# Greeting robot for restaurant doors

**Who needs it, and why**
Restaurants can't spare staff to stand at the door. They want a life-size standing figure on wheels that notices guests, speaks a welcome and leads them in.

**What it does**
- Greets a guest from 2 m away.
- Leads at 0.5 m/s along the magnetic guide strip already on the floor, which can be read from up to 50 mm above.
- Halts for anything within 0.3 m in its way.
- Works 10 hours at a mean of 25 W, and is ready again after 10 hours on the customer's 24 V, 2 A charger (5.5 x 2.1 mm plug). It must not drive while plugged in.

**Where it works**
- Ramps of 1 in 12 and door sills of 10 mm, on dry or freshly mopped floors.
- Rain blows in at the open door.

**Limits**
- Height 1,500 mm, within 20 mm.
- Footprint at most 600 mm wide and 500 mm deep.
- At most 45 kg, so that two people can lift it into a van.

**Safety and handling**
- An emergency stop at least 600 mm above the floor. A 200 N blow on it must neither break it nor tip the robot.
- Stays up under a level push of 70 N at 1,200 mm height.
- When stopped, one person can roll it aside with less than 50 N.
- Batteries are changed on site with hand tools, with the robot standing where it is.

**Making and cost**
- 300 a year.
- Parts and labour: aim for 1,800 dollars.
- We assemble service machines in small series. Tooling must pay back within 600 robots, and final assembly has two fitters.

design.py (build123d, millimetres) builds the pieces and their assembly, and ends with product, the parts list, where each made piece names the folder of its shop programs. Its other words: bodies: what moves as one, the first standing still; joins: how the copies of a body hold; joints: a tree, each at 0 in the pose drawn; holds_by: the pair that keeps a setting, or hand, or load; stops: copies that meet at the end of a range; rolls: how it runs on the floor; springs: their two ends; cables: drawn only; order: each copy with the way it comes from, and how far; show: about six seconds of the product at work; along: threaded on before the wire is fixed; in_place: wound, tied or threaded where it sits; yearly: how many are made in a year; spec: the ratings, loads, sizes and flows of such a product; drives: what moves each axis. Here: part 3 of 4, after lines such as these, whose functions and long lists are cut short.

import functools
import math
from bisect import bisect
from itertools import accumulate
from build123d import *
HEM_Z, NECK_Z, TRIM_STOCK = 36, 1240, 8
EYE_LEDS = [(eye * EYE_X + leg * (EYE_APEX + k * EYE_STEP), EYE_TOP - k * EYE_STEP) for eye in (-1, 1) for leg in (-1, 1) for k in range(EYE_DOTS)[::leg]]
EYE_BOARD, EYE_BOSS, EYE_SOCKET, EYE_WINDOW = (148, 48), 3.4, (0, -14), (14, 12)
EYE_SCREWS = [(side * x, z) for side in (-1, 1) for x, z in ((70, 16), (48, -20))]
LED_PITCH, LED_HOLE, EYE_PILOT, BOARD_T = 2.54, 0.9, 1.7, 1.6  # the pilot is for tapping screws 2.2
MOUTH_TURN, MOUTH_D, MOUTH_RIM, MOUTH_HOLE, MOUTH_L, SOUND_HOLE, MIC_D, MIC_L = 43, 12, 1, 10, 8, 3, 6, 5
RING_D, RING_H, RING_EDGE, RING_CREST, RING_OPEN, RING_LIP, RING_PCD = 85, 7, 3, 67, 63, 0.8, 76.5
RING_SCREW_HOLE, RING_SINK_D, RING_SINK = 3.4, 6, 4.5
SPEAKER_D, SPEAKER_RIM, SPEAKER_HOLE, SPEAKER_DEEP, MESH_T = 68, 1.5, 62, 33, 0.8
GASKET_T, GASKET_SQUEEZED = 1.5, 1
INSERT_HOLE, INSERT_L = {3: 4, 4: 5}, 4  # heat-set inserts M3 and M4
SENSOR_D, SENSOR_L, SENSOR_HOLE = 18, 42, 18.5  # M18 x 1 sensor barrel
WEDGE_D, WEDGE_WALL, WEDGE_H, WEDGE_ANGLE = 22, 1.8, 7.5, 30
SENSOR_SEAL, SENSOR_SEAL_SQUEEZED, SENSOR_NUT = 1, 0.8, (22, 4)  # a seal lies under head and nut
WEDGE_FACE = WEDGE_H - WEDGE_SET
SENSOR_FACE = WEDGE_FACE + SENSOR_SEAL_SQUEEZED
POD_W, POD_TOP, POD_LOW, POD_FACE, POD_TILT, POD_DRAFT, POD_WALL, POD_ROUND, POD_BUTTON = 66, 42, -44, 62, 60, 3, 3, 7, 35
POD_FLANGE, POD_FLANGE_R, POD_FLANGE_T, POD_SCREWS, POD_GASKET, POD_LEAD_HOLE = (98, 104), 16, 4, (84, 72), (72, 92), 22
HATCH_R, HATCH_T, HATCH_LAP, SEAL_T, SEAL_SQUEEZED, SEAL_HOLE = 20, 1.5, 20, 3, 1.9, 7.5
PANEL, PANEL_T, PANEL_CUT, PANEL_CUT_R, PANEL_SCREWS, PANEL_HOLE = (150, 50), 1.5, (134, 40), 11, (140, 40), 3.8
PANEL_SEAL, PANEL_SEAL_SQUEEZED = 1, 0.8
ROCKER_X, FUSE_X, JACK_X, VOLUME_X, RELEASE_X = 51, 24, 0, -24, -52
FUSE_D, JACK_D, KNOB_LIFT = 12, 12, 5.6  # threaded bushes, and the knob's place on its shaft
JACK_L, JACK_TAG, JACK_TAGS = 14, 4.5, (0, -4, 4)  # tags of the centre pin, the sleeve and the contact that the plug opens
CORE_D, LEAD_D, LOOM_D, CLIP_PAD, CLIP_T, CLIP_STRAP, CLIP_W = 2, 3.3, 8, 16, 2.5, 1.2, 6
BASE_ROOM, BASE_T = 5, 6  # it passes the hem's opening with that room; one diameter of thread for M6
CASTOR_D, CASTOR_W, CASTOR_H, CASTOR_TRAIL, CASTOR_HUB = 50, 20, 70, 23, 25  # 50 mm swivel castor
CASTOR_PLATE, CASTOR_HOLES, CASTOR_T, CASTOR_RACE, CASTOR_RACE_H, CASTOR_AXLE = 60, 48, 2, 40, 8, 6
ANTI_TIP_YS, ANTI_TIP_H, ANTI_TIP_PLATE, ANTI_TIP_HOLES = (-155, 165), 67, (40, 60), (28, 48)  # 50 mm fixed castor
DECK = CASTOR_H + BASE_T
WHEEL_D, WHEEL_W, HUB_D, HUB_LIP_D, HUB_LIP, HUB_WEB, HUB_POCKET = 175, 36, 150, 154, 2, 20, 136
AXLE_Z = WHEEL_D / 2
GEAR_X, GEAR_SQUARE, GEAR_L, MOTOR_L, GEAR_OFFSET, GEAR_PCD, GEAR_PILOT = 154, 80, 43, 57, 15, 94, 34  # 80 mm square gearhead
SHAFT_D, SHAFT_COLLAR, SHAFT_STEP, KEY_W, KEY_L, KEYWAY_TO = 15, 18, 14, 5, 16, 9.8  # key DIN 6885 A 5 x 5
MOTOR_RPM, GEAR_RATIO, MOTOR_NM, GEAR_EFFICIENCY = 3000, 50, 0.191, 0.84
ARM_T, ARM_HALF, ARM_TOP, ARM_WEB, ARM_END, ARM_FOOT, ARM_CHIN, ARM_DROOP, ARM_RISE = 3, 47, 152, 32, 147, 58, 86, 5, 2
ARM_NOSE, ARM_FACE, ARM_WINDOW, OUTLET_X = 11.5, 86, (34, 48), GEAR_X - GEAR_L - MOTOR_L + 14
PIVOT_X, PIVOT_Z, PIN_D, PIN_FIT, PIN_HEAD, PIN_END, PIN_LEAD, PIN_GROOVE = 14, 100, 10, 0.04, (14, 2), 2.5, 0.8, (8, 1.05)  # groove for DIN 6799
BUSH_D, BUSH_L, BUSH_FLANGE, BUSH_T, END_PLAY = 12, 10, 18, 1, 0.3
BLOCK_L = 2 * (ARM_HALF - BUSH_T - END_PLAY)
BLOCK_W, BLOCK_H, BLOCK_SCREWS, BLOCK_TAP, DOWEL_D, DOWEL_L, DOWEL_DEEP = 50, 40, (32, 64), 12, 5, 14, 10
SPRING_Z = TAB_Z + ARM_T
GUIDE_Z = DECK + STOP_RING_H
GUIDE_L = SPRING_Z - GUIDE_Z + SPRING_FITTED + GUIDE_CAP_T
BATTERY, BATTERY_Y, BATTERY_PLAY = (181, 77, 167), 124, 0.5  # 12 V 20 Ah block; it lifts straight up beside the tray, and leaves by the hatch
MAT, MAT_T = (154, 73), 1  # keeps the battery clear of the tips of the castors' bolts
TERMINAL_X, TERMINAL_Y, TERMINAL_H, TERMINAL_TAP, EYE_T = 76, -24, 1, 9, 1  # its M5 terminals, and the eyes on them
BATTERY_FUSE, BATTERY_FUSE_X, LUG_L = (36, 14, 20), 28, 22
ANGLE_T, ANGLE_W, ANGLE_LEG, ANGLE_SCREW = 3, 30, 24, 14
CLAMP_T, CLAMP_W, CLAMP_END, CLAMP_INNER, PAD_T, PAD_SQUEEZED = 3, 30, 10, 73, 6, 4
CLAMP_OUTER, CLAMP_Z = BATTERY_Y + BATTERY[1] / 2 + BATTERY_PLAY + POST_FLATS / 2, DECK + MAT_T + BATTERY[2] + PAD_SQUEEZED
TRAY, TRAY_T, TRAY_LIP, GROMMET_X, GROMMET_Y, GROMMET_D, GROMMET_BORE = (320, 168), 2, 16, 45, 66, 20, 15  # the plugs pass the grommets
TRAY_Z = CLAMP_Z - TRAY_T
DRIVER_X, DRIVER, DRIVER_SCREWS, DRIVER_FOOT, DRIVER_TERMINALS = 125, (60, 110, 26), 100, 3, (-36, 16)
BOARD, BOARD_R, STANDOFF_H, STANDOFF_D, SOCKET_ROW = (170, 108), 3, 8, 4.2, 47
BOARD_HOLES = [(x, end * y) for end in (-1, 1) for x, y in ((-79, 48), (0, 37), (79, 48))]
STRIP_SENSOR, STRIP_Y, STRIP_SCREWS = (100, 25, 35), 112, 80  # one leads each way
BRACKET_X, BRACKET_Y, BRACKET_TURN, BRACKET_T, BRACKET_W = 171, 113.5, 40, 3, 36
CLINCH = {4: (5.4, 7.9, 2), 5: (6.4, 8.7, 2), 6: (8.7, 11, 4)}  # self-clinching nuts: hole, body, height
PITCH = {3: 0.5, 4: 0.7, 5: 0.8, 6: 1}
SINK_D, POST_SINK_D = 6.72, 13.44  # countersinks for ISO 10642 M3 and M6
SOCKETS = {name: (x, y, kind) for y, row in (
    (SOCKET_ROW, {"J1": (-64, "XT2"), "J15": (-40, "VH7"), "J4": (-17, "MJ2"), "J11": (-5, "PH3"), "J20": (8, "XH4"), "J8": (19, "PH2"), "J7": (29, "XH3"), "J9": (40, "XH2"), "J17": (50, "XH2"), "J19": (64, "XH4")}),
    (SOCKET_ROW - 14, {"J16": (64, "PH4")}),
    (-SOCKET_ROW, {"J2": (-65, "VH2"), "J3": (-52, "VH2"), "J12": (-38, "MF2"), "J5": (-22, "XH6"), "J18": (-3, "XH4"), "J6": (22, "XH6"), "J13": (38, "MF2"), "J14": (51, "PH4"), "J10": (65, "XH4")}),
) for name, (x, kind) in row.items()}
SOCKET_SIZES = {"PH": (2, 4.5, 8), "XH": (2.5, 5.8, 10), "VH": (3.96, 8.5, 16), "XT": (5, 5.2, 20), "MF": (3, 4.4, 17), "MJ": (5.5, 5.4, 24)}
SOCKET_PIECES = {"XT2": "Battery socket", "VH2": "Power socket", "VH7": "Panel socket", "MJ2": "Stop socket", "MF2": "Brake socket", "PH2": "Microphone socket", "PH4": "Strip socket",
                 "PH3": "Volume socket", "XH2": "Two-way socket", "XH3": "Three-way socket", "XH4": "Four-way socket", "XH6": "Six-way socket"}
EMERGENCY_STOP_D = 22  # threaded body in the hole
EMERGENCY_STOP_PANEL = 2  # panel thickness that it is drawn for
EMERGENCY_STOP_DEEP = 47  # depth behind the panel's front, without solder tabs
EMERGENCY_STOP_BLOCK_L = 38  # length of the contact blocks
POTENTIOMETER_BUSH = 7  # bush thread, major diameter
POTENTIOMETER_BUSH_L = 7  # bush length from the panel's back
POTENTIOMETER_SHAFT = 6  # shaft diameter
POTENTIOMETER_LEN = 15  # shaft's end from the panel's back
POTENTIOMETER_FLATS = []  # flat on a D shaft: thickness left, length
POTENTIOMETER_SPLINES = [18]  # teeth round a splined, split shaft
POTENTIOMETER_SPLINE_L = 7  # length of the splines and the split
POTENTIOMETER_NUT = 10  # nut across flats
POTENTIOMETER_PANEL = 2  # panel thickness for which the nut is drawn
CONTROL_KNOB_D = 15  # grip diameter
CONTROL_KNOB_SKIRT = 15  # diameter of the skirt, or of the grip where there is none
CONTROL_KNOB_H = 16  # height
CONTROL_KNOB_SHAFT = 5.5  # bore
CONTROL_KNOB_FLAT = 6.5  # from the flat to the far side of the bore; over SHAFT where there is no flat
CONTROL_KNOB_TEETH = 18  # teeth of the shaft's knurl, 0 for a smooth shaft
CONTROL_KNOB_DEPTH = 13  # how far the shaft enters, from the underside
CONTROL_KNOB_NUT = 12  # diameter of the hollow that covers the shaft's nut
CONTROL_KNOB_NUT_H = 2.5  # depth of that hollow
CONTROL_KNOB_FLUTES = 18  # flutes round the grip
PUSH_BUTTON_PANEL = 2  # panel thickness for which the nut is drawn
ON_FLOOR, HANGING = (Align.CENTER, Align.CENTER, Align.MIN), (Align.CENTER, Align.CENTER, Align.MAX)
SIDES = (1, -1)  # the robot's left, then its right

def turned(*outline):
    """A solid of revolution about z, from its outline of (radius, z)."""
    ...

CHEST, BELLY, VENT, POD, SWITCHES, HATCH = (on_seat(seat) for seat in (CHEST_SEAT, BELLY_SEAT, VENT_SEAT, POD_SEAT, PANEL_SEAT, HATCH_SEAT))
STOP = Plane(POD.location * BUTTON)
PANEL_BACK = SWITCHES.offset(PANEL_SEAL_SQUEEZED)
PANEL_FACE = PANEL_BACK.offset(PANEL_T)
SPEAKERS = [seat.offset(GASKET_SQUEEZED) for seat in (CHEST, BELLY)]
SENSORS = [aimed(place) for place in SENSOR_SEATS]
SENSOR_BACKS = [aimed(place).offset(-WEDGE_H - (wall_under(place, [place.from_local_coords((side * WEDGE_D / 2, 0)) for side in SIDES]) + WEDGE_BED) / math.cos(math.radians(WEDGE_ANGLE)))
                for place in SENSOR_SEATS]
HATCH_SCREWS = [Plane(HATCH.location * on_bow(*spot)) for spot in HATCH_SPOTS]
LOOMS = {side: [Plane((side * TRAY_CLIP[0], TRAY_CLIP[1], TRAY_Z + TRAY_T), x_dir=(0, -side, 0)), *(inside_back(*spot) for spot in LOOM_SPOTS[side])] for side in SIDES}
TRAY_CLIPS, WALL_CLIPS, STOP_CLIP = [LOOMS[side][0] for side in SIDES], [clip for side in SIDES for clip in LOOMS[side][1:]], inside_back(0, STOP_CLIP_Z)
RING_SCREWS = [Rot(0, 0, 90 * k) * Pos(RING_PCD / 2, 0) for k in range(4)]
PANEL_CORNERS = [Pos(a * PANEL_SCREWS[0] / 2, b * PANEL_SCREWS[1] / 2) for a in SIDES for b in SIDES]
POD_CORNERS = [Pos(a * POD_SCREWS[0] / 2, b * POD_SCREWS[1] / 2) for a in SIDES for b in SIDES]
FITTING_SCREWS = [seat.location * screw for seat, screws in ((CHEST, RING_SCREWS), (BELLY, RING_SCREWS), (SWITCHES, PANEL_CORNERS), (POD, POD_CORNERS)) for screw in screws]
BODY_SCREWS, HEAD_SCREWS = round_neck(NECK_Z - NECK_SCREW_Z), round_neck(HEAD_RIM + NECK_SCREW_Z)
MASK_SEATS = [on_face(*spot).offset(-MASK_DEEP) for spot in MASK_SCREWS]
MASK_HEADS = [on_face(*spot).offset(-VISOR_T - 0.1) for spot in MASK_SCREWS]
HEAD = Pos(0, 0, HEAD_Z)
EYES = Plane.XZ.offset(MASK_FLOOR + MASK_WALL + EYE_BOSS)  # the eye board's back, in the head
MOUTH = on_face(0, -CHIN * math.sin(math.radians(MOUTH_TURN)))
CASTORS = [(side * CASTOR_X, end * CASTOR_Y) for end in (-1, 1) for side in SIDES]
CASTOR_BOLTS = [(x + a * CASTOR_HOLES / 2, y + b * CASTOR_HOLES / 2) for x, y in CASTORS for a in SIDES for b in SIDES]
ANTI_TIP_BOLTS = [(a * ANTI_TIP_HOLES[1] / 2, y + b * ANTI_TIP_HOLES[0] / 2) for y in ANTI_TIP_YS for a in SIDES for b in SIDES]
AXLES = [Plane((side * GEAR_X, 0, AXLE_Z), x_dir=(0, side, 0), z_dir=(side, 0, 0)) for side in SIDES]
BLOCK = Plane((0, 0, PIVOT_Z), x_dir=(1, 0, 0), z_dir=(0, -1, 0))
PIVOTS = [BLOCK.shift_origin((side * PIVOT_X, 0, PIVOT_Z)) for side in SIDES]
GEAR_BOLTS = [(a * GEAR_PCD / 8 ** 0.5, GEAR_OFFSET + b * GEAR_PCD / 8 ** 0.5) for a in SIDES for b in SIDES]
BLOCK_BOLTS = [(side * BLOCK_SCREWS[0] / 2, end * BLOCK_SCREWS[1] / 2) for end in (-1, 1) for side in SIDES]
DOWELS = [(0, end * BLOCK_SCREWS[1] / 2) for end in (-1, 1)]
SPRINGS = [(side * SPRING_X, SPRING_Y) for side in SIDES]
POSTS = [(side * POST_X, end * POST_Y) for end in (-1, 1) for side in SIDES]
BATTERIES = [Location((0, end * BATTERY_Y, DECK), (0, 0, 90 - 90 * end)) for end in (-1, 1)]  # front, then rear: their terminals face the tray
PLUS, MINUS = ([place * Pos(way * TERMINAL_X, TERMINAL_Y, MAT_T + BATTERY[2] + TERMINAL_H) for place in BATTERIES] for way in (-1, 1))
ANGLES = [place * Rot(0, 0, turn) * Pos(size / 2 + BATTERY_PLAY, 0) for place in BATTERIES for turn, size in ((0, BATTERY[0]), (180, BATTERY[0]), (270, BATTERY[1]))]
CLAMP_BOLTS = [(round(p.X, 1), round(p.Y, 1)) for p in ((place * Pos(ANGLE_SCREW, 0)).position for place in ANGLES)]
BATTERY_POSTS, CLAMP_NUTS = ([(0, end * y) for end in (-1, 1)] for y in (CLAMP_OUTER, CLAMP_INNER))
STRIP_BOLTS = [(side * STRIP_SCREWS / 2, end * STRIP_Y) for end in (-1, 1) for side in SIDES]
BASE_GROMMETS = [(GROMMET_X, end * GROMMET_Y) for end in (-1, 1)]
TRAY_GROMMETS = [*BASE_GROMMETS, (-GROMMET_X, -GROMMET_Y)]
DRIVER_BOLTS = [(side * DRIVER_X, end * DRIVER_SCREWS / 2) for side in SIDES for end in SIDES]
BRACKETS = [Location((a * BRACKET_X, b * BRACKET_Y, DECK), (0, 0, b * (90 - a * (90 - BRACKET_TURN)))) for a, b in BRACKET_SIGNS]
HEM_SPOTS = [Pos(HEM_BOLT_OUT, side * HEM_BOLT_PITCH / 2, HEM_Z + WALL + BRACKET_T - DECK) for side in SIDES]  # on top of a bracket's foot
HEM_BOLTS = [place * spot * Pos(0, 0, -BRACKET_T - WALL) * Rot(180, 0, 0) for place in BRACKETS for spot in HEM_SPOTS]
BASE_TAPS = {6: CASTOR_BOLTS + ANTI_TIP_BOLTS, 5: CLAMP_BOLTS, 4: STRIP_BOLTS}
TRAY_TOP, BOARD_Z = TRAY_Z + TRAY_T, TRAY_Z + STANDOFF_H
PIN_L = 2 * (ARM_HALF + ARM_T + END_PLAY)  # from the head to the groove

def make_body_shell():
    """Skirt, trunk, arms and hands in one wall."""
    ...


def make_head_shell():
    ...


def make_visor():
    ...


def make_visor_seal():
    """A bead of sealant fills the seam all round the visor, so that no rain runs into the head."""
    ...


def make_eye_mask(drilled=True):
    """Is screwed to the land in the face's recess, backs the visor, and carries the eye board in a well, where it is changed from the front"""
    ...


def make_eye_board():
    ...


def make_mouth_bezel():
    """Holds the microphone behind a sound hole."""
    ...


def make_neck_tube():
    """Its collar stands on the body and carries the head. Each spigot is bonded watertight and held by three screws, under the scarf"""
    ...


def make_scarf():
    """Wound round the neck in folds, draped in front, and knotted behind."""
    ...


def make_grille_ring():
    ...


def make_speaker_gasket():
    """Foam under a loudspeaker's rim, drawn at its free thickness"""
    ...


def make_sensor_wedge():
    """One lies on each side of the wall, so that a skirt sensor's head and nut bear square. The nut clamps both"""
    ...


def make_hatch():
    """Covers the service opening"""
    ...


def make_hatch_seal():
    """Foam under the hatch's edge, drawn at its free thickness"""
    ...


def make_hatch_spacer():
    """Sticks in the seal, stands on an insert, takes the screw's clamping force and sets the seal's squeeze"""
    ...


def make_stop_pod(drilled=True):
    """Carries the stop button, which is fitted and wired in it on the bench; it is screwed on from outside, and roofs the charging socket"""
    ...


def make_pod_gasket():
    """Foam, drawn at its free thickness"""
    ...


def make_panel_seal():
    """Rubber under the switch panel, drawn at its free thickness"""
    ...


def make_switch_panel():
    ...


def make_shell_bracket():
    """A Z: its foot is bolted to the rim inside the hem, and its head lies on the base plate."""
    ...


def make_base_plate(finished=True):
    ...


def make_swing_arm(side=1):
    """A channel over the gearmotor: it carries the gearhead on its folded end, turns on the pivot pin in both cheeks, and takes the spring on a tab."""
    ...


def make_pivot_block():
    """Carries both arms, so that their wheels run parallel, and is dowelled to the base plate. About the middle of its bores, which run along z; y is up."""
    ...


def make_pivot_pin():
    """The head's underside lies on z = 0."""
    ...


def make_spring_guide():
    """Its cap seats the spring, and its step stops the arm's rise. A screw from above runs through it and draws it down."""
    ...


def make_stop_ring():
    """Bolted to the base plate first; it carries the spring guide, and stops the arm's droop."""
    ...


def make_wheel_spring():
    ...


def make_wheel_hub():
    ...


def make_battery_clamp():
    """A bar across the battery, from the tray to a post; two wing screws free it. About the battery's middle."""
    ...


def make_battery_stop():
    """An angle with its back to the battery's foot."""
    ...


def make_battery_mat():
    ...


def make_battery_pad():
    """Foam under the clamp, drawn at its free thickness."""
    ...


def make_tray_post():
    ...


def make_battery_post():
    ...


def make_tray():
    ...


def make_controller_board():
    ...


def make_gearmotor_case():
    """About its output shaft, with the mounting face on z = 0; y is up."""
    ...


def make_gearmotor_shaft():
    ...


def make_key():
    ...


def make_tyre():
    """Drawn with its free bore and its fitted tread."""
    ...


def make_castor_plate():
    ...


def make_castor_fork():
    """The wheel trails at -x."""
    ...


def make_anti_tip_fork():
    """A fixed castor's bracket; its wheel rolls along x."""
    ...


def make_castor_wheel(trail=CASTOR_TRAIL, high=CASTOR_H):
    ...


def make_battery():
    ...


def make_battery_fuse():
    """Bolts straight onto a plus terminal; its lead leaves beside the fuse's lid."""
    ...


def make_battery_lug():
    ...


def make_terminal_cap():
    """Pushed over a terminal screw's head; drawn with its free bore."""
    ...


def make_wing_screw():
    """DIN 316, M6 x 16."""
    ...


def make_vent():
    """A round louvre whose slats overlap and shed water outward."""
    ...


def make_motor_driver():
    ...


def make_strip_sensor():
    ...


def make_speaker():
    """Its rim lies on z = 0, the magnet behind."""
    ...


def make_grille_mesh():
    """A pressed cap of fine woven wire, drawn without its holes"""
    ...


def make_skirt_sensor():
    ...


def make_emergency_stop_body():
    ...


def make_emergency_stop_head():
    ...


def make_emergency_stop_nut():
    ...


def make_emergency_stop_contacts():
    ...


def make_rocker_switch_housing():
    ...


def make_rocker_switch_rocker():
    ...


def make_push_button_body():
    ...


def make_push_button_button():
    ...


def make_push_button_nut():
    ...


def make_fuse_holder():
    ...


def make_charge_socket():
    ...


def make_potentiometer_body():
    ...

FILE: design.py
def make_potentiometer_shaft():
    with BuildPart() as shaft:
        with Locations((0, 0, POTENTIOMETER_LEN / 2 - 0.7)):
            Cylinder(POTENTIOMETER_SHAFT / 2, POTENTIOMETER_LEN + 1.4)
        chamfer(shaft.edges().sort_by(Axis.Z)[-1], 0.5)
        for thick, length in POTENTIOMETER_FLATS:
            with Locations((0, thick - POTENTIOMETER_SHAFT / 2 + 5, POTENTIOMETER_LEN - length / 2)):
                Box(10, 10, length, mode=Mode.SUBTRACT)
        for teeth in POTENTIOMETER_SPLINES:
            with Locations((0, 0, POTENTIOMETER_LEN - POTENTIOMETER_SPLINE_L / 2)):
                Box(1, 10, POTENTIOMETER_SPLINE_L, mode=Mode.SUBTRACT)  # the split lets the knob spring on
                with PolarLocations(POTENTIOMETER_SHAFT / 2, teeth, start_angle=180 / teeth):
                    Box(0.5, 0.4, POTENTIOMETER_SPLINE_L, mode=Mode.SUBTRACT)
    return shaft.part


def make_potentiometer_nut():
    with BuildPart() as nut:
        with BuildSketch(Plane.XY.offset(POTENTIOMETER_PANEL)):
            Circle(POTENTIOMETER_NUT / 2 + 0.8)  # washer
        extrude(amount=0.5)
        with BuildSketch(Plane.XY.offset(POTENTIOMETER_PANEL + 0.5)):
            RegularPolygon(POTENTIOMETER_NUT / 2, 6, major_radius=False)
        extrude(amount=2)
        with Locations((0, 0, POTENTIOMETER_PANEL)):
            Cylinder(POTENTIOMETER_BUSH / 2 + 0.03, 10, mode=Mode.SUBTRACT)
    return nut.part


def make_control_knob_knob():
    low = Align.CENTER, Align.CENTER, Align.MIN
    with BuildPart() as knob:
        Cylinder(CONTROL_KNOB_SKIRT / 2, 1.5, align=low)
        with Locations((0, 0, 1.5)):
            Cone(CONTROL_KNOB_SKIRT / 2, CONTROL_KNOB_D / 2, 1.5, align=low) if CONTROL_KNOB_SKIRT > CONTROL_KNOB_D else Cylinder(CONTROL_KNOB_D / 2, 1.5, align=low)
        with BuildSketch(Plane.XY.offset(3)):
            Circle(CONTROL_KNOB_D / 2)
            with PolarLocations(CONTROL_KNOB_D / 2 + 0.25, CONTROL_KNOB_FLUTES, 180 / CONTROL_KNOB_FLUTES):
                Circle(0.055 * CONTROL_KNOB_D + 0.1, mode=Mode.SUBTRACT)
        extrude(amount=CONTROL_KNOB_H - 4)
        with Locations((0, 0, CONTROL_KNOB_H - 1)):
            Cone(CONTROL_KNOB_D / 2, CONTROL_KNOB_D / 2 - 0.8, 1, align=low)
        Cylinder(CONTROL_KNOB_NUT / 2, CONTROL_KNOB_NUT_H, align=low, mode=Mode.SUBTRACT)
        if CONTROL_KNOB_NUT > 11:  # larger knobs are hollow round the hub
            with BuildSketch():
                Circle(CONTROL_KNOB_NUT / 2)
                Circle(4.75, mode=Mode.SUBTRACT)
            extrude(amount=CONTROL_KNOB_H - 2.5, mode=Mode.SUBTRACT)
        with BuildSketch():
            Circle(CONTROL_KNOB_SHAFT / 2)
            with Locations((0, CONTROL_KNOB_FLAT)):
                Rectangle(CONTROL_KNOB_SHAFT, CONTROL_KNOB_SHAFT, mode=Mode.SUBTRACT)  # the shaft's flat
            for k in range(CONTROL_KNOB_TEETH):
                with PolarLocations(CONTROL_KNOB_SHAFT / 2, 1, 20 * k):
                    Rectangle(0.4, 0.4, rotation=45)
        extrude(amount=CONTROL_KNOB_DEPTH, mode=Mode.SUBTRACT)
        with Locations((0, 0.25 * CONTROL_KNOB_D, CONTROL_KNOB_H - 0.4)):
            Box(1.2, 0.3 * CONTROL_KNOB_D, 0.4, align=low, mode=Mode.SUBTRACT)  # room for the mark
    return knob.part


def make_socket(kind):
    """A keyed header with its plug in it."""
    pitch, deep, high = SOCKET_SIZES[kind[:2]]
    length = pitch * (int(kind[2]) - 1) + 4.8
    with BuildPart() as socket:
        Box(length, deep, 0.7 * high, align=ON_FLOOR)
        Box(length - 1.6, deep - 1.6, high, align=ON_FLOOR)
        with Locations((0, deep / 2, 0.3 * high)):  # key and latch
            Box(length - 4.5, 1, 0.7 * high, align=ON_FLOOR)
    return socket.part


def make_led():
    with BuildPart() as led:
        Cylinder(1.5, 5.2, align=ON_FLOOR)
        fillet(led.edges().sort_by(Axis.Z)[-1], 1.4)
        Cylinder(1.9, 1, align=ON_FLOOR)
        with GridLocations(LED_PITCH, 0, 2, 1):
            Box(0.5, 0.5, 4, align=HANGING)
    return led.part


def make_cable_clip(bundle):
    """Its adhesive pad lies on z = 0, and its strap is drawn tight round a bundle that runs along y."""
    with BuildPart() as clip:
        with BuildSketch():
            RectangleRounded(CLIP_PAD, CLIP_PAD, 2)
        extrude(amount=CLIP_T - 0.5)
        with BuildSketch(Plane.XZ):
            with Locations((bundle / 2 + CLIP_STRAP, 0)):  # ratchet
                Rectangle(4, CLIP_T + bundle / 2, align=(Align.CENTER, Align.MIN))
            with Locations((0, CLIP_T + bundle / 2)):
                Circle(bundle / 2 + CLIP_STRAP)
                Circle(bundle / 2, mode=Mode.SUBTRACT)
        extrude(amount=CLIP_W / 2, both=True)
    return clip.part


def make_grommet(d, bore, panel, lip):
    """The panel's outer face lies on z = 0."""
    with BuildPart() as grommet:
        with Locations((0, 0, 1), (0, 0, -panel - 1)):
            Cylinder(d / 2 + lip, 2)
        fillet(grommet.edges().filter_by(GeomType.CIRCLE), 0.8)
        Cylinder(d / 2, panel, align=HANGING)
        Hole(bore / 2)
    return grommet.part


def make_collar(outer, bore, high):
    """Washers, standoffs and inserts."""
    return turned((bore / 2, 0), (outer / 2, 0), (outer / 2, high), (bore / 2, high))


def make_nut(d, flats, high):
    with BuildPart() as nut:
        with BuildSketch():
            RegularPolygon(flats / 2, 6, major_radius=False)
            Circle(d / 2, mode=Mode.SUBTRACT)
        extrude(amount=high)
    return nut.part


def make_clinch_nut(d):
    """Its body stands on z = 0, and its shank goes down into the sheet."""
    hole, body, high = CLINCH[d]
    return turned((d / 2, -0.9), (hole / 2, -0.9), (hole / 2, 0), (body / 2, 0), (body / 2, high), (d / 2, high))


def make_dowel():
    with BuildPart() as dowel:
        Cylinder(DOWEL_D / 2, DOWEL_L, align=ON_FLOOR)
        chamfer(dowel.edges().filter_by(GeomType.CIRCLE), 0.5)
    return dowel.part


def make_e_clip():
    with BuildPart() as clip:
        with BuildSketch():
            Circle(8)
            Circle(PIN_GROOVE[0] / 2, mode=Mode.SUBTRACT)
            Polygon((0, 0), (3.2, -2.4), (9, -4.5), (9, 4.5), (3.2, 2.4), align=None, mode=Mode.SUBTRACT)
        extrude(amount=1)
    return clip.part

def make_screw(name):
    """ISO 4762 cap, ISO 7380 button, ISO 7045 pan and tapping screws: the face that bears lies on z = 0. ISO 10642 countersunk: its top does."""
    kind, size = name.split()
    d, length = map(float, size.lstrip("M").split("x"))
    head, high, drive = {"ISO4762": {4: (7, 4, 3), 5: (8.5, 5, 4), 6: (10, 6, 5)}, "ISO7380": {4: (7.6, 2.2, 2.5), 5: (9.5, 2.75, 3), 6: (10.5, 3.3, 4)}, "ISO7380-2": {5: (11.8, 2.75, 3)},
                         "ISO10642": {3: (SINK_D, 1.86, 2), 6: (POST_SINK_D, 3.72, 4)}, "ISO7045": {3: (5.6, 2.4, 0)}, "TAPPING": {2.2: (4.2, 1.8, 0)}}[kind][d]
    crown = {"ISO4762": [(1, 0.9), (0.9, 1)], "ISO7380": [(1, 0.15), (0.88, 0.45), (0.68, 0.78), (0.48, 1)], "ISO7380-2": [(1, 0.3), (0.74, 0.3), (0.6, 0.75), (0.4, 1)],
             "ISO10642": []}.get(kind, [(1, 0.55), (0.85, 0.82), (0.6, 1)])
    tip, top = (0.1 * d, 0.8 * d) if kind == "TAPPING" else (0.4 * d, 0.1 * d), high if crown else 0
    with BuildPart() as screw:
        add(turned((0, -length), (tip[0], -length), (d / 2, tip[1] - length), (d / 2, top - high), (head / 2, 0), *((r * head / 2, z * high) for r, z in crown), (0, top)))
        with BuildSketch(Plane.XY.offset(top)):
            if drive:
                RegularPolygon(drive / 2, 6, major_radius=False)
            else:
                Rectangle(head / 2, head / 9)
                Rectangle(head / 9, head / 2)
        extrude(amount=-0.55 * high, mode=Mode.SUBTRACT)
    return screw.part


# ================================================================ Assembly
# The chassis' and the wheels' screws go in with medium thread locker, which is not listed as a join
# Lengths of one head and thread lie 4 mm apart at least, so that none is taken for another.
SCREWS = {"Castor bolt": "ISO7380 M6x8", "Gearhead bolt": "ISO7380 M6x12", "Block bolt": "ISO7380 M5x14", "Ring bolt": "ISO7380 M5x14", "Guide bolt": "ISO4762 M5x80",
          "Wheel bolt": "ISO4762 M6x16", "Clamp bolt": "ISO7380 M5x8", "Terminal bolt": "ISO4762 M5x8", "Post bolt": "ISO7380 M6x16", "Driver screw": "ISO7380 M4x8",
          "Board screw": "ISO7045 M3x8", "Strip sensor screw": "ISO4762 M4x40", "Shell bolt": "ISO7380 M6x16", "Hem bolt": "ISO7380-2 M5x10", "Hatch screw": "ISO7380 M4x8",
          "Grille screw": "ISO7045 M3x8", "Panel screw": "ISO7045 M3x8", "Pod screw": "ISO7045 M3x8", "Neck screw": "ISO10642 M3x10", "Mask screw": "ISO10642 M3x6",
          "Eye screw": "TAPPING 2.2x6", "Anti-tip bolt": "ISO7380 M6x8", "Battery post bolt": "ISO10642 M6x16"}
FLIP, TRAILING = Rot(180, 0, 0), Rot(0, 0, -90)
WASHER_T, JACK_NUT = 4, (14, 4.3)


def at(plane, z=0.0, x=0.0, y=0.0):
    return plane.location * Pos(x, y, z)


def socket_place(name):
    return Pos(*SOCKETS[name][:2], BOARD_Z + BOARD_T)


if __name__ == "__main__":
    screw = {name: make_screw(size) for name, size in SCREWS.items()}
    socket = {kind: make_socket(kind) for kind in SOCKET_PIECES}
    castor_plate, castor_fork, castor_wheel = make_castor_plate(), make_castor_fork(), make_castor_wheel()
    anti_tip_fork, anti_tip_wheel, wedge, loom_clip = make_anti_tip_fork(), make_castor_wheel(0, ANTI_TIP_H), make_sensor_wedge(), make_cable_clip(LOOM_D)
    case, shaft, key, hub, tyre, wheel_washer = make_gearmotor_case(), make_gearmotor_shaft(), make_key(), make_wheel_hub(), make_tyre(), make_collar(25, 6.4, WASHER_T)
    dowel, pin, e_clip, guide, stop_ring, spring = make_dowel(), make_pivot_pin(), make_e_clip(), make_spring_guide(), make_stop_ring(), make_wheel_spring()
    bush = turned((PIN_D / 2, BUSH_T), (BUSH_FLANGE / 2, BUSH_T), (BUSH_FLANGE / 2, 0), (BUSH_D / 2, 0), (BUSH_D / 2, BUSH_T - BUSH_L), (PIN_D / 2, BUSH_T - BUSH_L))
    battery, battery_mat, battery_stop, battery_post, clamp, battery_pad = make_battery(), make_battery_mat(), make_battery_stop(), make_battery_post(), make_battery_clamp(), make_battery_pad()
    fuse, lug, cap, wing_screw = make_battery_fuse(), make_battery_lug(), make_terminal_cap(), make_wing_screw()
    post, driver, strip_sensor, standoff = make_tray_post(), make_motor_driver(), make_strip_sensor(), make_collar(STANDOFF_D, 3, STANDOFF_H)
    base_grommet, tray_grommet = make_grommet(GROMMET_D, GROMMET_BORE, BASE_T, 1.5), make_grommet(GROMMET_D, GROMMET_BORE, TRAY_T, 2.5)
    bracket, spacer, gasket = make_shell_bracket(), make_hatch_spacer(), make_speaker_gasket()
    clinch_nut, insert = {d: make_clinch_nut(d) for d in CLINCH}, {d: make_collar(hole, d, -INSERT_L) for d, hole in INSERT_HOLE.items()}
    grille_ring, mesh, speaker, led = make_grille_ring(), make_grille_mesh(), make_speaker(), make_led()
    sensor, sensor_seal, sensor_nut = make_skirt_sensor(), make_collar(WEDGE_D, SENSOR_D + 0.2, SENSOR_SEAL), make_nut(SENSOR_D, *SENSOR_NUT)
    sockets = lambda kind: [socket_place(name) * socket[kind] for name in SOCKETS if SOCKETS[name][2] == kind]
    assembly = Compound(children=[
        Pos(0, 0, CASTOR_H) * make_base_plate(),  # Base plate-1
        *[Pos(x, y, CASTOR_H) * TRAILING * castor_plate for x, y in CASTORS],  # Castor plate
        *[Pos(x, y, CASTOR_H) * TRAILING * castor_fork for x, y in CASTORS],  # Castor fork
        *[Pos(x, y, CASTOR_H) * TRAILING * castor_wheel for x, y in CASTORS],  # Castor wheel
        *[Pos(x, y, CASTOR_H - CASTOR_T) * FLIP * screw["Castor bolt"] for x, y in CASTOR_BOLTS],  # Castor bolt
        *[Pos(0, y, CASTOR_H) * TRAILING * anti_tip_fork for y in ANTI_TIP_YS],  # Anti-tip fork
        *[Pos(0, y, CASTOR_H) * TRAILING * anti_tip_wheel for y in ANTI_TIP_YS],  # Anti-tip wheel
        *[Pos(x, y, CASTOR_H - CASTOR_T) * FLIP * screw["Anti-tip bolt"] for x, y in ANTI_TIP_BOLTS],  # Anti-tip bolt
        *[Pos(x, y, CASTOR_H) * dowel for x, y in DOWELS],  # Block dowel
        at(BLOCK) * make_pivot_block(),  # Pivot block-1
        *[at(p) * end * Pos(0, 0, BLOCK_L / 2) * bush for p in PIVOTS for end in (Pos(), FLIP)],  # Pivot bush
        *[Pos(x, y, CASTOR_H) * FLIP * screw["Block bolt"] for x, y in BLOCK_BOLTS],  # Block bolt
        Pos() * make_swing_arm(1),  # Left swing arm-1
        Pos() * make_swing_arm(-1),  # Right swing arm-1
        *[at(p, ARM_HALF + ARM_T) * pin for p in PIVOTS],  # Pivot pin
        *[at(p, ARM_HALF + ARM_T - PIN_L - 1.025) * Rot(0, 0, -90) * e_clip for p in PIVOTS],  # Pin clip
        *[at(p) * case for p in AXLES],  # Gearmotor
        *[at(p) * shaft for p in AXLES],  # Gearmotor shaft
        *[at(p, ARM_T, x, y) * screw["Gearhead bolt"] for p in AXLES for x, y in GEAR_BOLTS],  # Gearhead bolt
        *[at(p, SHAFT_STEP + (HUB_WEB - 1) / 2, SHAFT_D / 2 - 3) * Rot(0, 90, 0) * key for p in AXLES],  # Wheel key
        *[at(p, SHAFT_STEP) * hub for p in AXLES],  # Wheel hub
        *[at(p, SHAFT_STEP + HUB_LIP) * tyre for p in AXLES],  # Tyre
        *[at(p, SHAFT_STEP + HUB_WEB) * wheel_washer for p in AXLES],  # Wheel washer
        *[at(p, SHAFT_STEP + HUB_WEB + WASHER_T) * screw["Wheel bolt"] for p in AXLES],  # Wheel bolt
        *[Pos(x, y, DECK) * Rot(0, 0, 90) * stop_ring for x, y in SPRINGS],  # Stop ring
        *[Pos(x, y, CASTOR_H) * FLIP * screw["Ring bolt"] for x, y in SPRINGS],  # Ring bolt
        *[Pos(x, y, SPRING_Z) * spring for x, y in SPRINGS],  # Wheel spring
        *[Pos(x, y, GUIDE_Z) * guide for x, y in SPRINGS],  # Spring guide
        *[Pos(x, y, GUIDE_Z + GUIDE_L) * screw["Guide bolt"] for x, y in SPRINGS],  # Guide bolt
        *[place * battery_mat for place in BATTERIES],  # Battery mat
        *[place * Pos(0, 0, MAT_T) * battery for place in BATTERIES],  # Battery
        *[place * battery_stop for place in ANGLES],  # Battery stop
        *[Pos(x, y, DECK + ANGLE_T) * screw["Clamp bolt"] for x, y in CLAMP_BOLTS],  # Clamp bolt
        *[Pos(x, y, DECK) * battery_post for x, y in BATTERY_POSTS],  # Battery post
        *[Pos(x, y, CASTOR_H) * FLIP * screw["Battery post bolt"] for x, y in BATTERY_POSTS],  # Battery post bolt
        *[place * Pos(0, 0, CLAMP_Z - DECK) * clamp for place in BATTERIES],  # Battery clamp
        *[place * Pos(0, 0, CLAMP_Z - DECK - PAD_T) * battery_pad for place in BATTERIES],  # Battery pad
        *[Pos(x, y, CLAMP_Z + CLAMP_T) * wing_screw for x, y in CLAMP_NUTS + BATTERY_POSTS],  # Wing screw
        *[place * fuse for place in PLUS],  # Battery fuse
        *[place * lug for place in MINUS],  # Battery lug
        *[place * Pos(0, 0, EYE_T) * screw["Terminal bolt"] for place in PLUS + MINUS],  # Terminal bolt
        *[place * Pos(0, 0, EYE_T) * cap for place in PLUS + MINUS],  # Terminal cap
        *[Pos(0, end * STRIP_Y, CASTOR_H) * strip_sensor for end in (-1, 1)],  # Strip sensor
        *[Pos(x, y, CASTOR_H - STRIP_SENSOR[2]) * FLIP * screw["Strip sensor screw"] for x, y in STRIP_BOLTS],  # Strip sensor screw
        *[Pos(x, y, DECK) * base_grommet for x, y in BASE_GROMMETS],  # Base grommet
        *[Pos(x, y, DECK) * post for x, y in POSTS],  # Tray post
        *[Pos(x, y, z) * turn * screw["Post bolt"] for z, turn in ((CASTOR_H, FLIP), (TRAY_TOP, Pos())) for x, y in POSTS],  # Post bolt
        Pos(0, 0, TRAY_Z) * make_tray(),  # Tray-1
        *[Pos(x, y, TRAY_TOP) * tray_grommet for x, y in TRAY_GROMMETS],  # Tray grommet
        *[Pos(x, y, TRAY_Z) * standoff for x, y in BOARD_HOLES],  # Standoff
        *[Pos(x, y, TRAY_Z) * FLIP * clinch_nut[4] for x, y in DRIVER_BOLTS],  # Driver nut
        *[Pos(x, y, TRAY_Z) * FLIP * clinch_nut[6] for x, y in CLAMP_NUTS],  # Clamp nut
        *[Pos(side * DRIVER_X, 0, TRAY_TOP) * driver for side in SIDES],  # Motor driver
        *[Pos(x, y, TRAY_TOP + DRIVER_FOOT) * screw["Driver screw"] for x, y in DRIVER_BOLTS],  # Driver screw
        Pos(0, 0, BOARD_Z) * make_controller_board(),  # Controller board-1
        *[Pos(x, y, BOARD_Z + BOARD_T) * screw["Board screw"] for x, y in BOARD_HOLES],  # Board screw
        *sockets("XT2"),  # Battery socket
        *sockets("VH2"),  # Power socket
        *sockets("VH7"),  # Panel socket
        *sockets("MJ2"),  # Stop socket
        *sockets("MF2"),  # Brake socket
        *sockets("PH2"),  # Microphone socket
        *sockets("PH3"),  # Volume socket
        *sockets("PH4"),  # Strip socket
        *sockets("XH2"),  # Two-way socket
        *sockets("XH3"),  # Three-way socket
        *sockets("XH4"),  # Four-way socket
        *sockets("XH6"),  # Six-way socket
        Pos() * make_body_shell(),  # Body shell-1
        *[place * bracket for place in BRACKETS],  # Shell bracket
        *[place * Pos(0, 0, BRACKET_T) * clinch_nut[6] for place in BRACKETS],  # Bracket nut
        *[place * spot * clinch_nut[5] for place in BRACKETS for spot in HEM_SPOTS],  # Hem nut
        *[place * screw["Hem bolt"] for place in HEM_BOLTS],  # Hem bolt
        *[place * Pos(0, 0, -BASE_T) * FLIP * screw["Shell bolt"] for place in BRACKETS],  # Shell bolt
        *[place * insert[3] for place in FITTING_SCREWS],  # Fitting insert
        *[at(p) * insert[4] for p in HATCH_SCREWS],  # Hatch insert
        *[at(p) * spacer for p in HATCH_SCREWS],  # Hatch spacer
        at(HATCH) * make_hatch_seal(),  # Hatch seal-1
        at(HATCH) * make_hatch(),  # Hatch-1
        *[at(p, SEAL_SQUEEZED + HATCH_T) * screw["Hatch screw"] for p in HATCH_SCREWS],  # Hatch screw
        *[at(p, -GASKET_T) * gasket for p in SPEAKERS],  # Speaker gasket
        *[at(p) * speaker for p in SPEAKERS],  # Loudspeaker
        *[at(p, SPEAKER_RIM) * mesh for p in SPEAKERS],  # Grille mesh
        *[at(p) * grille_ring for p in (CHEST, BELLY)],  # Grille ring
        *[at(p, RING_H - RING_SINK) * place * screw["Grille screw"] for p in (CHEST, BELLY) for place in RING_SCREWS],  # Grille screw
        *[at(p, SENSOR_FACE) * sensor for p in SENSORS],  # Skirt sensor
        *[place * wedge for p, back in zip(SENSORS, SENSOR_BACKS) for place in (at(p, WEDGE_FACE) * FLIP, at(back) * Rot(0, 0, 180))],  # Sensor wedge
        *[place * sensor_seal for p, back in zip(SENSORS, SENSOR_BACKS) for place in (at(p, WEDGE_FACE), at(back, -SENSOR_SEAL))],  # Sensor seal
        *[at(p, -SENSOR_SEAL_SQUEEZED - SENSOR_NUT[1]) * sensor_nut for p in SENSOR_BACKS],  # Sensor nut
        at(VENT) * make_vent(),  # Vent-1
        at(POD, GASKET_SQUEEZED - GASKET_T) * make_pod_gasket(),  # Pod gasket-1
        at(POD) * make_stop_pod(),  # Stop pod-1
        *[at(POD, POD_FLANGE_T) * place * screw["Pod screw"] for place in POD_CORNERS],  # Pod screw
        at(STOP) * make_emergency_stop_body(),  # Stop button body-1
        at(STOP) * make_emergency_stop_head(),  # Stop button head-1
        at(STOP, EMERGENCY_STOP_PANEL - POD_WALL) * make_emergency_stop_nut(),  # Stop button nut-1
        at(STOP) * make_emergency_stop_contacts(),  # Stop button contacts-1
        at(PANEL_BACK, -PANEL_SEAL) * make_panel_seal(),  # Panel seal-1
        at(PANEL_BACK) * make_switch_panel(),  # Switch panel-1
        *[at(PANEL_FACE) * place * screw["Panel screw"] for place in PANEL_CORNERS],  # Panel screw
        at(PANEL_FACE, x=ROCKER_X) * make_rocker_switch_housing(),  # Main switch-1
        at(PANEL_FACE, x=ROCKER_X) * make_rocker_switch_rocker(),  # Main switch rocker-1
        at(PANEL_FACE, x=FUSE_X) * make_fuse_holder(),  # Fuse holder-1
        at(PANEL_BACK, -6, FUSE_X) * make_nut(FUSE_D, 18, 6),  # Fuse holder nut-1
        at(PANEL_FACE, x=JACK_X) * make_charge_socket(),  # Charge socket-1
        at(PANEL_BACK, -JACK_NUT[1], JACK_X) * make_nut(JACK_D, *JACK_NUT),  # Charge socket nut-1
        at(PANEL_BACK, x=VOLUME_X) * make_potentiometer_body(),  # Volume pot-1
        at(PANEL_BACK, x=VOLUME_X) * make_potentiometer_shaft(),  # Volume shaft-1
        at(PANEL_FACE, -POTENTIOMETER_PANEL, VOLUME_X) * make_potentiometer_nut(),  # Volume nut-1
        at(PANEL_BACK, KNOB_LIFT, VOLUME_X) * make_control_knob_knob(),  # Volume knob-1
        at(PANEL_FACE, x=RELEASE_X) * make_push_button_body(),  # Release button-1
        at(PANEL_FACE, x=RELEASE_X) * make_push_button_button(),  # Release button cap-1
        at(PANEL_BACK, PUSH_BUTTON_PANEL, RELEASE_X) * make_push_button_nut(),  # Release button nut-1
        *[at(p) * loom_clip for p in TRAY_CLIPS + WALL_CLIPS],  # Loom clip
        at(STOP_CLIP) * make_cable_clip(2 * CORE_D),  # Cable clip-1
        Pos(0, 0, NECK_Z) * make_neck_tube(),  # Neck tube-1
        *[place * at(p) * screw["Neck screw"] for place, planes in ((Pos(), BODY_SCREWS), (HEAD, HEAD_SCREWS)) for p in planes],  # Neck screw
        HEAD * make_head_shell(),  # Head shell-1
        HEAD * at(MOUTH) * make_mouth_bezel(),  # Mouth bezel-1
        HEAD * at(MOUTH, -1) * turned((0, 0), (0, -MIC_L), (MIC_D / 2, -MIC_L), (MIC_D / 2, 0)),  # Microphone-1
        *[HEAD * at(p) * insert[3] for p in MASK_SEATS],  # Mask insert
        HEAD * make_eye_mask(),  # Eye mask-1
        *[HEAD * at(p) * screw["Mask screw"] for p in MASK_HEADS],  # Mask screw
        HEAD * at(EYES) * make_eye_board(),  # Eye board-1
        *[HEAD * at(EYES, BOARD_T, x, z) * led for x, z in EYE_LEDS],  # Eye LED
        HEAD * at(EYES, 0, *EYE_SOCKET) * FLIP * socket["XH2"],  # Eye socket-1
        *[HEAD * at(EYES, BOARD_T, x, z) * screw["Eye screw"] for x, z in EYE_SCREWS],  # Eye screw
        HEAD * make_visor(),  # Visor-1
        HEAD * make_visor_seal(),  # Visor seal-1
        Pos() * make_scarf(),  # Scarf-1
    ])


# ================================================================ Product
UP, DOWN, AHEAD, BEHIND, LEFT = Vector(0, 0, 1), Vector(0, 0, -1), Vector(0, -1, 0), Vector(0, 1, 0), Vector(1, 0, 0)
NAMES = ("left", "right")
CASTOR_NAMES = ("front left castor", "front right castor", "rear left castor", "rear right castor")
ANTI_TIP_NAMES = ("front anti-tip wheel", "rear anti-tip wheel")
WHEEL_NM, WHEEL_SPEED = round(MOTOR_NM * GEAR_RATIO * GEAR_EFFICIENCY, 1), 6 * MOTOR_RPM / GEAR_RATIO


def copies(name, last, first=1):
    return [f"{name}-{k}" for k in range(first, last + 1)]


def put(what, way=UP, travel=40, **more):
    return {"put": [what] if isinstance(what, str) else what, "from": list(way), "travel": travel, **more}


def group(name, first, *steps):
    return {"group": name, "steps": [{"put": [first] if isinstance(first, str) else first}, *steps]}


def made(folder, material, finish, **more):
    return {"folder": folder, "material": material, "finish": finish, **more}


def bought(name, material, finish, grams, **more):
    return {"bought": name, "material": material, "finish": finish, "grams": grams, **more}


def header(series, ways, amps, grams, colour="white"):
    return bought(f"{series} board connector with keyed plug, {ways} ways, {amps} A", "PA6 and tinned brass", f"{colour} plastic", grams)


def thread(d, z0, z1, x=0, y=0, pitch=None, male=False):
    return {"male": male, "d": d, "pitch": pitch or PITCH[d], "from": [x, y, z0], "to": [x, y, z1]}


def cable(d, colour, *stations):
    """Each station is a point and the way that the cable runs there; a third word names the body if it isn't the frame."""
    return {"d": d, "finish": f"{colour} plastic", "through": [[s[2] if len(s) > 2 else "frame", list(Vector(s[0])), list(Vector(s[1]).normalized())] for s in stations]}


def plug(name, pin=None):
    """Where a lead leaves its plug on the controller; a single core leaves at its pin."""
    kind = SOCKETS[name][2]
    pitch, _, high = SOCKET_SIZES[kind[:2]]
    return socket_place(name).position + Vector(pitch * (pin - (int(kind[2]) + 1) / 2) if pin else 0, 0, high)


def arch(start, end, z):
    """From one upright end over to another, with its crest at that height."""
    start, end = Vector(start), Vector(end)
    return [(start, UP), (((start.X + end.X) / 2, (start.Y + end.Y) / 2, z), (end.X - start.X, end.Y - start.Y, 0)), (end, DOWN)]


def terminal(side, k):
    """A terminal on a motor driver: 0 supply, 1 signals, 2 Hall sensors, 3 windings."""
    return Vector(side * (DRIVER_X + 12 * k - 18), DRIVER_TERMINALS[0], TRAY_TOP + DRIVER_TERMINALS[1])


def fuse_lead(k):
    """Where the lead leaves the fuse of the front (0) or rear (1) battery."""
    return (PLUS[k] * Pos(BATTERY_FUSE_X + BATTERY_FUSE[0] / 2 - 4, 0, BATTERY_FUSE[2])).position


def lug_lead(k):
    return (MINUS[k] * Pos(LUG_L, 0, 3)).position


def behind_panel(x, deep, y=0.0):
    return at(PANEL_FACE, -deep, x, y).position


def gripped(clip, bundle, d, turn):
    """Through a clip, against its strap at that turn; without a turn, in the middle of the bundle."""
    off = Vector() if turn is None else (clip.x_dir * math.cos(math.radians(turn)) + clip.z_dir * math.sin(math.radians(turn))) * (bundle - d) / 2
    return [(at(clip, CLIP_T + bundle / 2, y=end * CLIP_W).position + off, clip.y_dir) for end in (-1, 1)]


def in_loom(side, d, colour, start, turn, *stations):
    """From a plug sideways over the board, and through the clips of the left or right loom: on the tray, beside the hatch and above it."""
    way = [station for clip in LOOMS[side] for station in gripped(clip, LOOM_D, d, turn)]
    lane = way[0][0]
    return cable(d, colour, (start, UP), (lane + Vector(-side * 34, -4, 52), LEFT * side), *way[:2], (way[2][0] + Vector(side * 26, -60, -72), (0, 1, 0.4)), *way[2:], *stations)


def panel_core(colour, pin, x, deep, y=0.0):
    """From the panel's plug to a tag behind the switch panel. The right loom's nine cores lie round the volume lead."""
    return in_loom(-1, CORE_D, colour, plug("J15", pin), 40 * pin, (behind_panel(x, deep + 14, y - 16), PANEL_FACE.y_dir), (behind_panel(x, deep, y), PANEL_FACE.z_dir))


def stop_core(pin, side):
    """Past the switch panel, through the last clip and the hole behind the pod, and round into one end of the stop button's contact block."""
    spot = lambda x, y, z: at(POD, z, side * x, y).position
    return in_loom(-1, CORE_D, "yellow", plug("J4", pin), 40 * (pin - 2), (behind_panel(PANEL[0] / 2 + side, 18), PANEL_FACE.y_dir), *gripped(STOP_CLIP, 2 * CORE_D, CORE_D, 90 + 90 * side),
                   (spot(3, -8, -14), POD.y_dir), (spot(5, 3, -3), POD.z_dir), (spot(16, 6, 7), POD.x_dir * side), (spot(26.5, -1.5, 9), -POD.y_dir),
                   (at(STOP, 8 - EMERGENCY_STOP_DEEP, y=-side * EMERGENCY_STOP_BLOCK_L / 2).position, POD.x_dir * -side))


def through_tray(x, y):
    return ((x, y, TRAY_Z - 4), UP), ((x, y, TRAY_TOP + 6), UP)


def drive_cables(k, side):
    """Windings and Hall sensors to the driver, the brake to the controller, and the driver's supply and signals from the controller."""
    leads = []
    for d, colour, y, (dx, dy), end, crest in ((6, "black", 7, (3.6, 2), terminal(side, 3), 312), (4, "grey", -1, (3, -4.2), terminal(side, 2), 300),
                                               (2.5, "white", -8, (-2.4, -4.8), plug(("J13", "J12")[k]), 286)):
        below, above = through_tray(side * (GROMMET_X + dx), dy - GROMMET_Y)
        leads.append(cable(d, colour, ((side * OUTLET_X, y, AXLE_Z + GEAR_OFFSET + GEAR_SQUARE / 2 + 4), UP, f"{NAMES[k]} arm"), below, *arch(above[0], end, crest)))
    return [*leads, cable(4.5, "red", *arch(plug(("J3", "J2")[k]), terminal(side, 0), (318, 292)[k])), cable(4, "grey", *arch(plug(("J6", "J5")[k]), terminal(side, 1), 305))]


def strip_lead(name, end):
    """From the front (-1) or rear (1) strip sensor, up through base plate and tray."""
    x, y = GROMMET_X - 3.8, end * GROMMET_Y + 2.2
    below, above = through_tray(x, y)
    return cable(3.5, "grey", ((x, end * (STRIP_Y - STRIP_SENSOR[1] / 2), 46), AHEAD * end), ((x, y + end * 20, 46), AHEAD * end), ((x, y, CASTOR_H - 4), UP), below, *arch(above[0], plug(name), 280))


def sensor_lead(place, name):
    """From a skirt sensor past the battery's end to its own socket, on that edge of the board. Its plug, 13.6 across corners, passes wedges, hole, seal and nut."""
    side, end, socket = math.copysign(1, place.origin.X), math.copysign(1, place.origin.Y), plug(name)
    rise = [((side * 122, 140, 226), UP)] if end > 0 else []
    return cable(4, "black", (at(place, SENSOR_FACE - SENSOR_L).position, -place.z_dir), *rise, ((side * 106, end * 88, 318), (-side / 2, -end, 0)),
                 ((socket.X + side * 20, socket.Y + end * 8, 319), (-side, -end / 2, -0.2)), (socket, DOWN))


def by_hatch(name, clip):
    """A clip comes in by the service opening, and is pressed onto the wall."""
    lifted = clip.z_dir * 30
    return {"put": [name], "path": [list(lifted), list(Vector(0, 0, HATCH.origin.Z) - clip.origin - lifted), list(BEHIND * 260)]}

def sensor_order(n, out):
    """One skirt sensor: wedge, seal and sensor from outside; wedge, seal and nut from inside, over its lead."""
    return [put(f"Sensor wedge-{2 * n - 1}", out, 30), put(f"Sensor seal-{2 * n - 1}", out, 30), put(f"Skirt sensor-{n}", out, 60),
            *({"put": [name], "path": [list(out * -60), [0, 0, -330]]} for name in (f"Sensor wedge-{2 * n}", f"Sensor seal-{2 * n}", f"Sensor nut-{n}"))]


def drive_order(k, side):
    """One drive: arm with gearmotor, pin, spring and wheel."""
    n, out, name = k + 1, LEFT * side, NAMES[k]
    return [group(f"{name} drive", f"{name.title()} swing arm-1", put([f"Gearmotor-{n}", f"Gearmotor shaft-{n}"], -out, 160), put(copies("Gearhead bolt", 4 * n, 4 * n - 3), out, 20), put(f"Wheel key-{n}", AXLES[k].x_dir, 10)),
            put(f"@{name} drive", UP, 120), put(f"Pivot pin-{n}", AHEAD, 120), put(f"Pin clip-{n}", UP, 20),
            put(f"Wheel spring-{n}", UP, 70), put(f"Spring guide-{n}", UP, 105), put(f"Guide bolt-{n}", UP, 90),
            group(f"{name} wheel", f"Wheel hub-{n}", put(f"Tyre-{n}", out)), put(f"@{name} wheel", out, 70), put(f"Wheel washer-{n}", out), put(f"Wheel bolt-{n}", out)]


CASTOR = "swivel castor, top plate 60 x 60, 50 x 20 rubber, 40 kg"
GEARMOTOR = "brushless gear motor 80 x 80, 24 V 60 W 3.8 A, 3000 rpm, 50:1 gearbox, Hall encoder, sealed ball bearings, power-off spring brake 0.1 N m"
ANTI_TIP = "fixed castor, nylon wheel 50 x 20, height 67, plate 60 x 40, 50 kg"
RELEASE_BUTTON = "panel push button 12 mm, momentary, raised, 2 A"
STOP_BUTTON = "emergency stop button 22 mm, 40 mm head, twist release, 1 NC, IP65"
MAIN_SWITCH = "splash-proof rectangular rocker switch 21 x 15, cut-out 19.2 x 13, 1-pole, 10 A, IP65"
CHARGE_SOCKET = "panel DC socket 5.5 x 2.1 with break contact, M12 x 1, 5 A"
VOLUME_POT = "rotary potentiometer 16 mm, 10k log, splined shaft 15, M7"
SOCKET_COPIES = [name for kind, piece in SOCKET_PIECES.items() for name in copies(piece, sum(entry[2] == kind for entry in SOCKETS.values()))]
INSERTS = [*zip(copies("Fitting insert", len(FITTING_SCREWS)), map(Plane, FITTING_SCREWS)), *zip(copies("Hatch insert", len(HATCH_SCREWS)), HATCH_SCREWS)]
BRACKET_WAYS = [-Plane(place).x_dir for place in BRACKETS]
PANEL_OUT, SHAFT_END, JACK_END = PANEL_FACE.z_dir, SHAFT_STEP + HUB_WEB - 1, JACK_L + JACK_TAG
STEEL, BLACK = "mild steel S235", "black paint"

product = {
    "name": "Restaurant greeting robot",
    "yearly": 300,
    "pieces": {
        "Body shell": made("body_shell", "PA6", "white paint"),
        "Head shell": made("head_shell", "PA6", "white paint"),
        "Neck tube": made("neck_tube", "PVC", "grey plastic"),
        "Visor": made("visor", "acrylic", "#14143c clear plastic"),
        "Eye mask": made("eye_mask", "ABS", "#101028 plastic"),
        "Eye board": made("eye_board", "FR4", "black"),
        "Mouth bezel": made("mouth_bezel", "aluminium 6061-T6", "aluminium"),
        "Grille ring": made("grille_ring", "aluminium 6061-T6", "aluminium"),
        "Hatch": made("hatch", "aluminium 5052-H32", "white paint"),
        "Hatch seal": made("hatch_seal", "foam", "light grey foam"),
        "Hatch spacer": made("hatch_spacer", "aluminium 6061-T6", "aluminium"),
        "Speaker gasket": made("speaker_gasket", "foam", "black foam"),
        "Sensor wedge": made("sensor_wedge", "PVC", "black plastic"),
        "Stop pod": made("stop_pod", "ASA", "white plastic"),
        "Pod gasket": made("pod_gasket", "foam", "black foam"),
        "Switch panel": made("switch_panel", "stainless steel 304", "stainless steel"),
        "Panel seal": made("panel_seal", "rubber EPDM", "black rubber"),
        "Shell bracket": made("shell_bracket", STEEL, "zinc steel"),
        "Base plate": made("base_plate", STEEL, BLACK, threads=[thread(d, 0, BASE_T, x, y) for d, spots in BASE_TAPS.items() for x, y in spots]),
        "Left swing arm": made("left_swing_arm", STEEL, "zinc steel"),
        "Right swing arm": made("right_swing_arm", STEEL, "zinc steel"),
        "Pivot block": made("pivot_block", "aluminium 6061-T6", "aluminium"),
        "Pivot pin": made("pivot_pin", "stainless steel 303", "stainless steel"),
        "Spring guide": made("spring_guide", "free-cutting steel 11SMnPb30", "zinc steel"),
        "Stop ring": made("stop_ring", "aluminium 6061-T6", "aluminium"),
        "Wheel spring": made("wheel_spring", "spring steel", "steel"),
        "Wheel hub": made("wheel_hub", "aluminium 6061-T6", "aluminium"),
        "Battery clamp": made("battery_clamp", STEEL, "zinc steel"),
        "Battery stop": made("battery_stop", STEEL, "zinc steel"),
        "Battery post": made("battery_post", "aluminium 6061-T6", "aluminium"),
        "Battery mat": made("battery_mat", "rubber EPDM", "black rubber"),
        "Battery pad": made("battery_pad", "foam", "black foam"),
        "Tray post": made("tray_post", "aluminium 6061-T6", "aluminium"),
        "Tray": made("tray", STEEL, "zinc steel"),
        "Controller board": made("controller_board", "FR4", "green"),
        "Castor plate": bought(CASTOR, "zinc steel", "zinc steel", 86),
        "Castor fork": bought(CASTOR, "zinc steel", "zinc steel", 93),
        "Castor wheel": bought(CASTOR, "rubber", "dark grey", 33),
        "Anti-tip fork": bought(ANTI_TIP, "zinc steel", "zinc steel", 82),
        "Anti-tip wheel": bought(ANTI_TIP, "PA6", "black plastic", 33),
        "Gearmotor": bought(GEARMOTOR, "aluminium", "#2a3f9a paint", 2300, threads=[thread(6, 0, -14, x, y) for x, y in GEAR_BOLTS]),
        "Gearmotor shaft": bought(GEARMOTOR, "steel", "steel", 150, threads=[thread(6, SHAFT_END, SHAFT_END - 14)]),
        "Wheel key": bought("parallel key DIN6885 A 5 x 5 x 16, steel C45", "steel C45", "steel", 3),
        "Tyre": bought("solid rubber press-on tyre 175 x 32, bore 144", "rubber", "black rubber", 250),
        "Wheel washer": bought("thick shaft end washer M6, 25 x 4, hardened", "steel C45", "zinc steel", 14),
        "Pivot bush": bought("flanged plain bush 10 x 12 x 10, flange 18, plastic", "filled pa6 with solid lubricant", "dark grey plastic", 0.7),
        "Pin clip": {"bought": "DIN6799 8"},
        "Block dowel": {"bought": f"ISO2338 {DOWEL_D}x{DOWEL_L}"},
        "Battery": bought("sealed lead-acid battery 12 V 20 Ah, 181 x 77 x 167", "ABS", "dark grey plastic", 5900,
                          threads=[thread(5, BATTERY[2] + TERMINAL_H, BATTERY[2] + TERMINAL_H - TERMINAL_TAP, side * TERMINAL_X, TERMINAL_Y) for side in SIDES]),
        "Battery fuse": bought("bolt-on terminal fuse holder with blade fuse, 20 A, 32 V", "PA6 and tinned brass", "red plastic", 14),
        "Battery lug": bought("insulated ring terminal for 2.5 mm2, eye 5.3", "tinned copper", "blue plastic", 1.5),
        "Terminal cap": bought("rubber cap for a battery terminal's screw head, 16 x 7", "rubber", "black rubber", 1),
        "Wing screw": bought("wing screw DIN 316, M6 x 16", "zinc steel", "zinc steel", 14, threads=[thread(6, 0, -16, male=True)]),
        "Motor driver": bought("brushless motor driver 24 V, 5 A rated, 8 A peak, with current limit, 0 to 5 V current monitor output, ramps and electric brake", "aluminium", "black paint", 220),
        "Strip sensor": bought("magnetic guide strip sensor 24 V 1 W, range 10 to 50 mm, 0.5 to 4.5 V position output that falls to 0 V off the strip, and open-collector marker output", "aluminium", "black paint", 120),
        "Base grommet": bought("rubber grommet for a 20 mm hole, 20 x 15, 6 mm panel", "rubber", "black rubber", 3, flexible=True),
        "Tray grommet": bought("rubber grommet for a 20 mm hole, 20 x 15, 2 mm panel", "rubber", "black rubber", 2, flexible=True),
        "Standoff": {"bought": "STANDOFF M3x8"},
        "Driver nut": {"bought": "CLINCH M4"},
        "Clamp nut": {"bought": "CLINCH M6"},
        "Battery socket": header("AMASS XT30", 2, 15, 2, "yellow"),
        "Power socket": header("JST VH", 2, 10, 2),
        "Panel socket": header("JST VH", 7, 10, 5),
        "Stop socket": header("Molex Mini-Fit Jr", 2, 9, 2.5),
        "Brake socket": header("Molex Micro-Fit", 2, 5, 1, "black"),
        "Microphone socket": header("JST PH", 2, 2, 0.3),
        "Volume socket": header("JST PH", 3, 2, 0.4),
        "Strip socket": header("JST PH", 4, 2, 0.5),
        "Two-way socket": header("JST XH", 2, 3, 0.5),
        "Three-way socket": header("JST XH", 3, 3, 0.7),
        "Four-way socket": header("JST XH", 4, 3, 0.8),
        "Six-way socket": header("JST XH", 6, 3, 1.2),
        "Eye socket": header("JST XH", 2, 3, 0.5),
        "Bracket nut": {"bought": "CLINCH M6"},
        "Hem nut": {"bought": "CLINCH M5"},
        "Fitting insert": {"bought": "INSERT M3x4"},
        "Mask insert": {"bought": "INSERT M3x4"},
        "Hatch insert": {"bought": "INSERT M4x4"},
        "Loudspeaker": bought("round full-range loudspeaker 68 x 35, 4 ohm, 5 W", "steel", "black paint", 140),
        "Grille mesh": bought("woven wire mesh cap 68, loudspeaker grille, 40% open", "woven steel mesh", "light grey paint", 6),
        "Vent": bought("round louvre vent for a 32 mm hole, flange 40", "ABS", "white plastic", 5),
        "Skirt sensor": bought("ultrasonic ranging sensor M18 x 1, 5 V 0.1 W, 30 to 2500 mm, beam 80 degrees, trigger input and echo output, lead with JST XH plug", "ABS", "black plastic", 25,
                               threads=[thread(SENSOR_D, -1, -30, pitch=1, male=True)]),
        "Sensor seal": bought("flat rubber washer 18 x 22 x 1", "rubber", "black rubber", 0.15),
        "Sensor nut": bought("thin panel nut M18x1, hexagon 22, 4 thick, brass", "brass", "nickel", 6, threads=[thread(SENSOR_D, 0, SENSOR_NUT[1], pitch=1)]),
        "Stop button body": bought(STOP_BUTTON, "PA6", "black plastic", 14, threads=[thread(EMERGENCY_STOP_D, -13, -0.5, pitch=1.5, male=True)]),
        "Stop button head": bought(STOP_BUTTON, "PA6", "red plastic", 14),
        "Stop button nut": bought(STOP_BUTTON, "PA6", "grey plastic", 4, threads=[thread(EMERGENCY_STOP_D, -8, -2, pitch=1.5)]),
        "Stop button contacts": bought(STOP_BUTTON, "PA6", "grey plastic", 17),
        "Main switch": bought(MAIN_SWITCH, "PA6", "black plastic", 3),
        "Main switch rocker": bought(MAIN_SWITCH, "PA6", "black plastic", 1),
        "Fuse holder": bought("panel fuse holder M12 with fuse 5 x 20, 2.5 A slow", "PA6", "black plastic", 7, threads=[thread(FUSE_D, 0, -10, pitch=1, male=True)]),
        "Fuse holder nut": {"bought": "ISO4035 M12x1"},
        "Charge socket": bought(CHARGE_SOCKET, "PA6 and nickel brass", "black plastic", 4, threads=[thread(JACK_D, 0, -JACK_L, pitch=1, male=True)]),
        "Charge socket nut": bought(CHARGE_SOCKET, "nickel brass", "nickel", 2, threads=[thread(JACK_D, 0, JACK_NUT[1], pitch=1)]),
        "Volume pot": bought(VOLUME_POT, "zinc steel", "zinc steel", 6.5, threads=[thread(POTENTIOMETER_BUSH, 1, POTENTIOMETER_BUSH_L, pitch=0.75, male=True)]),
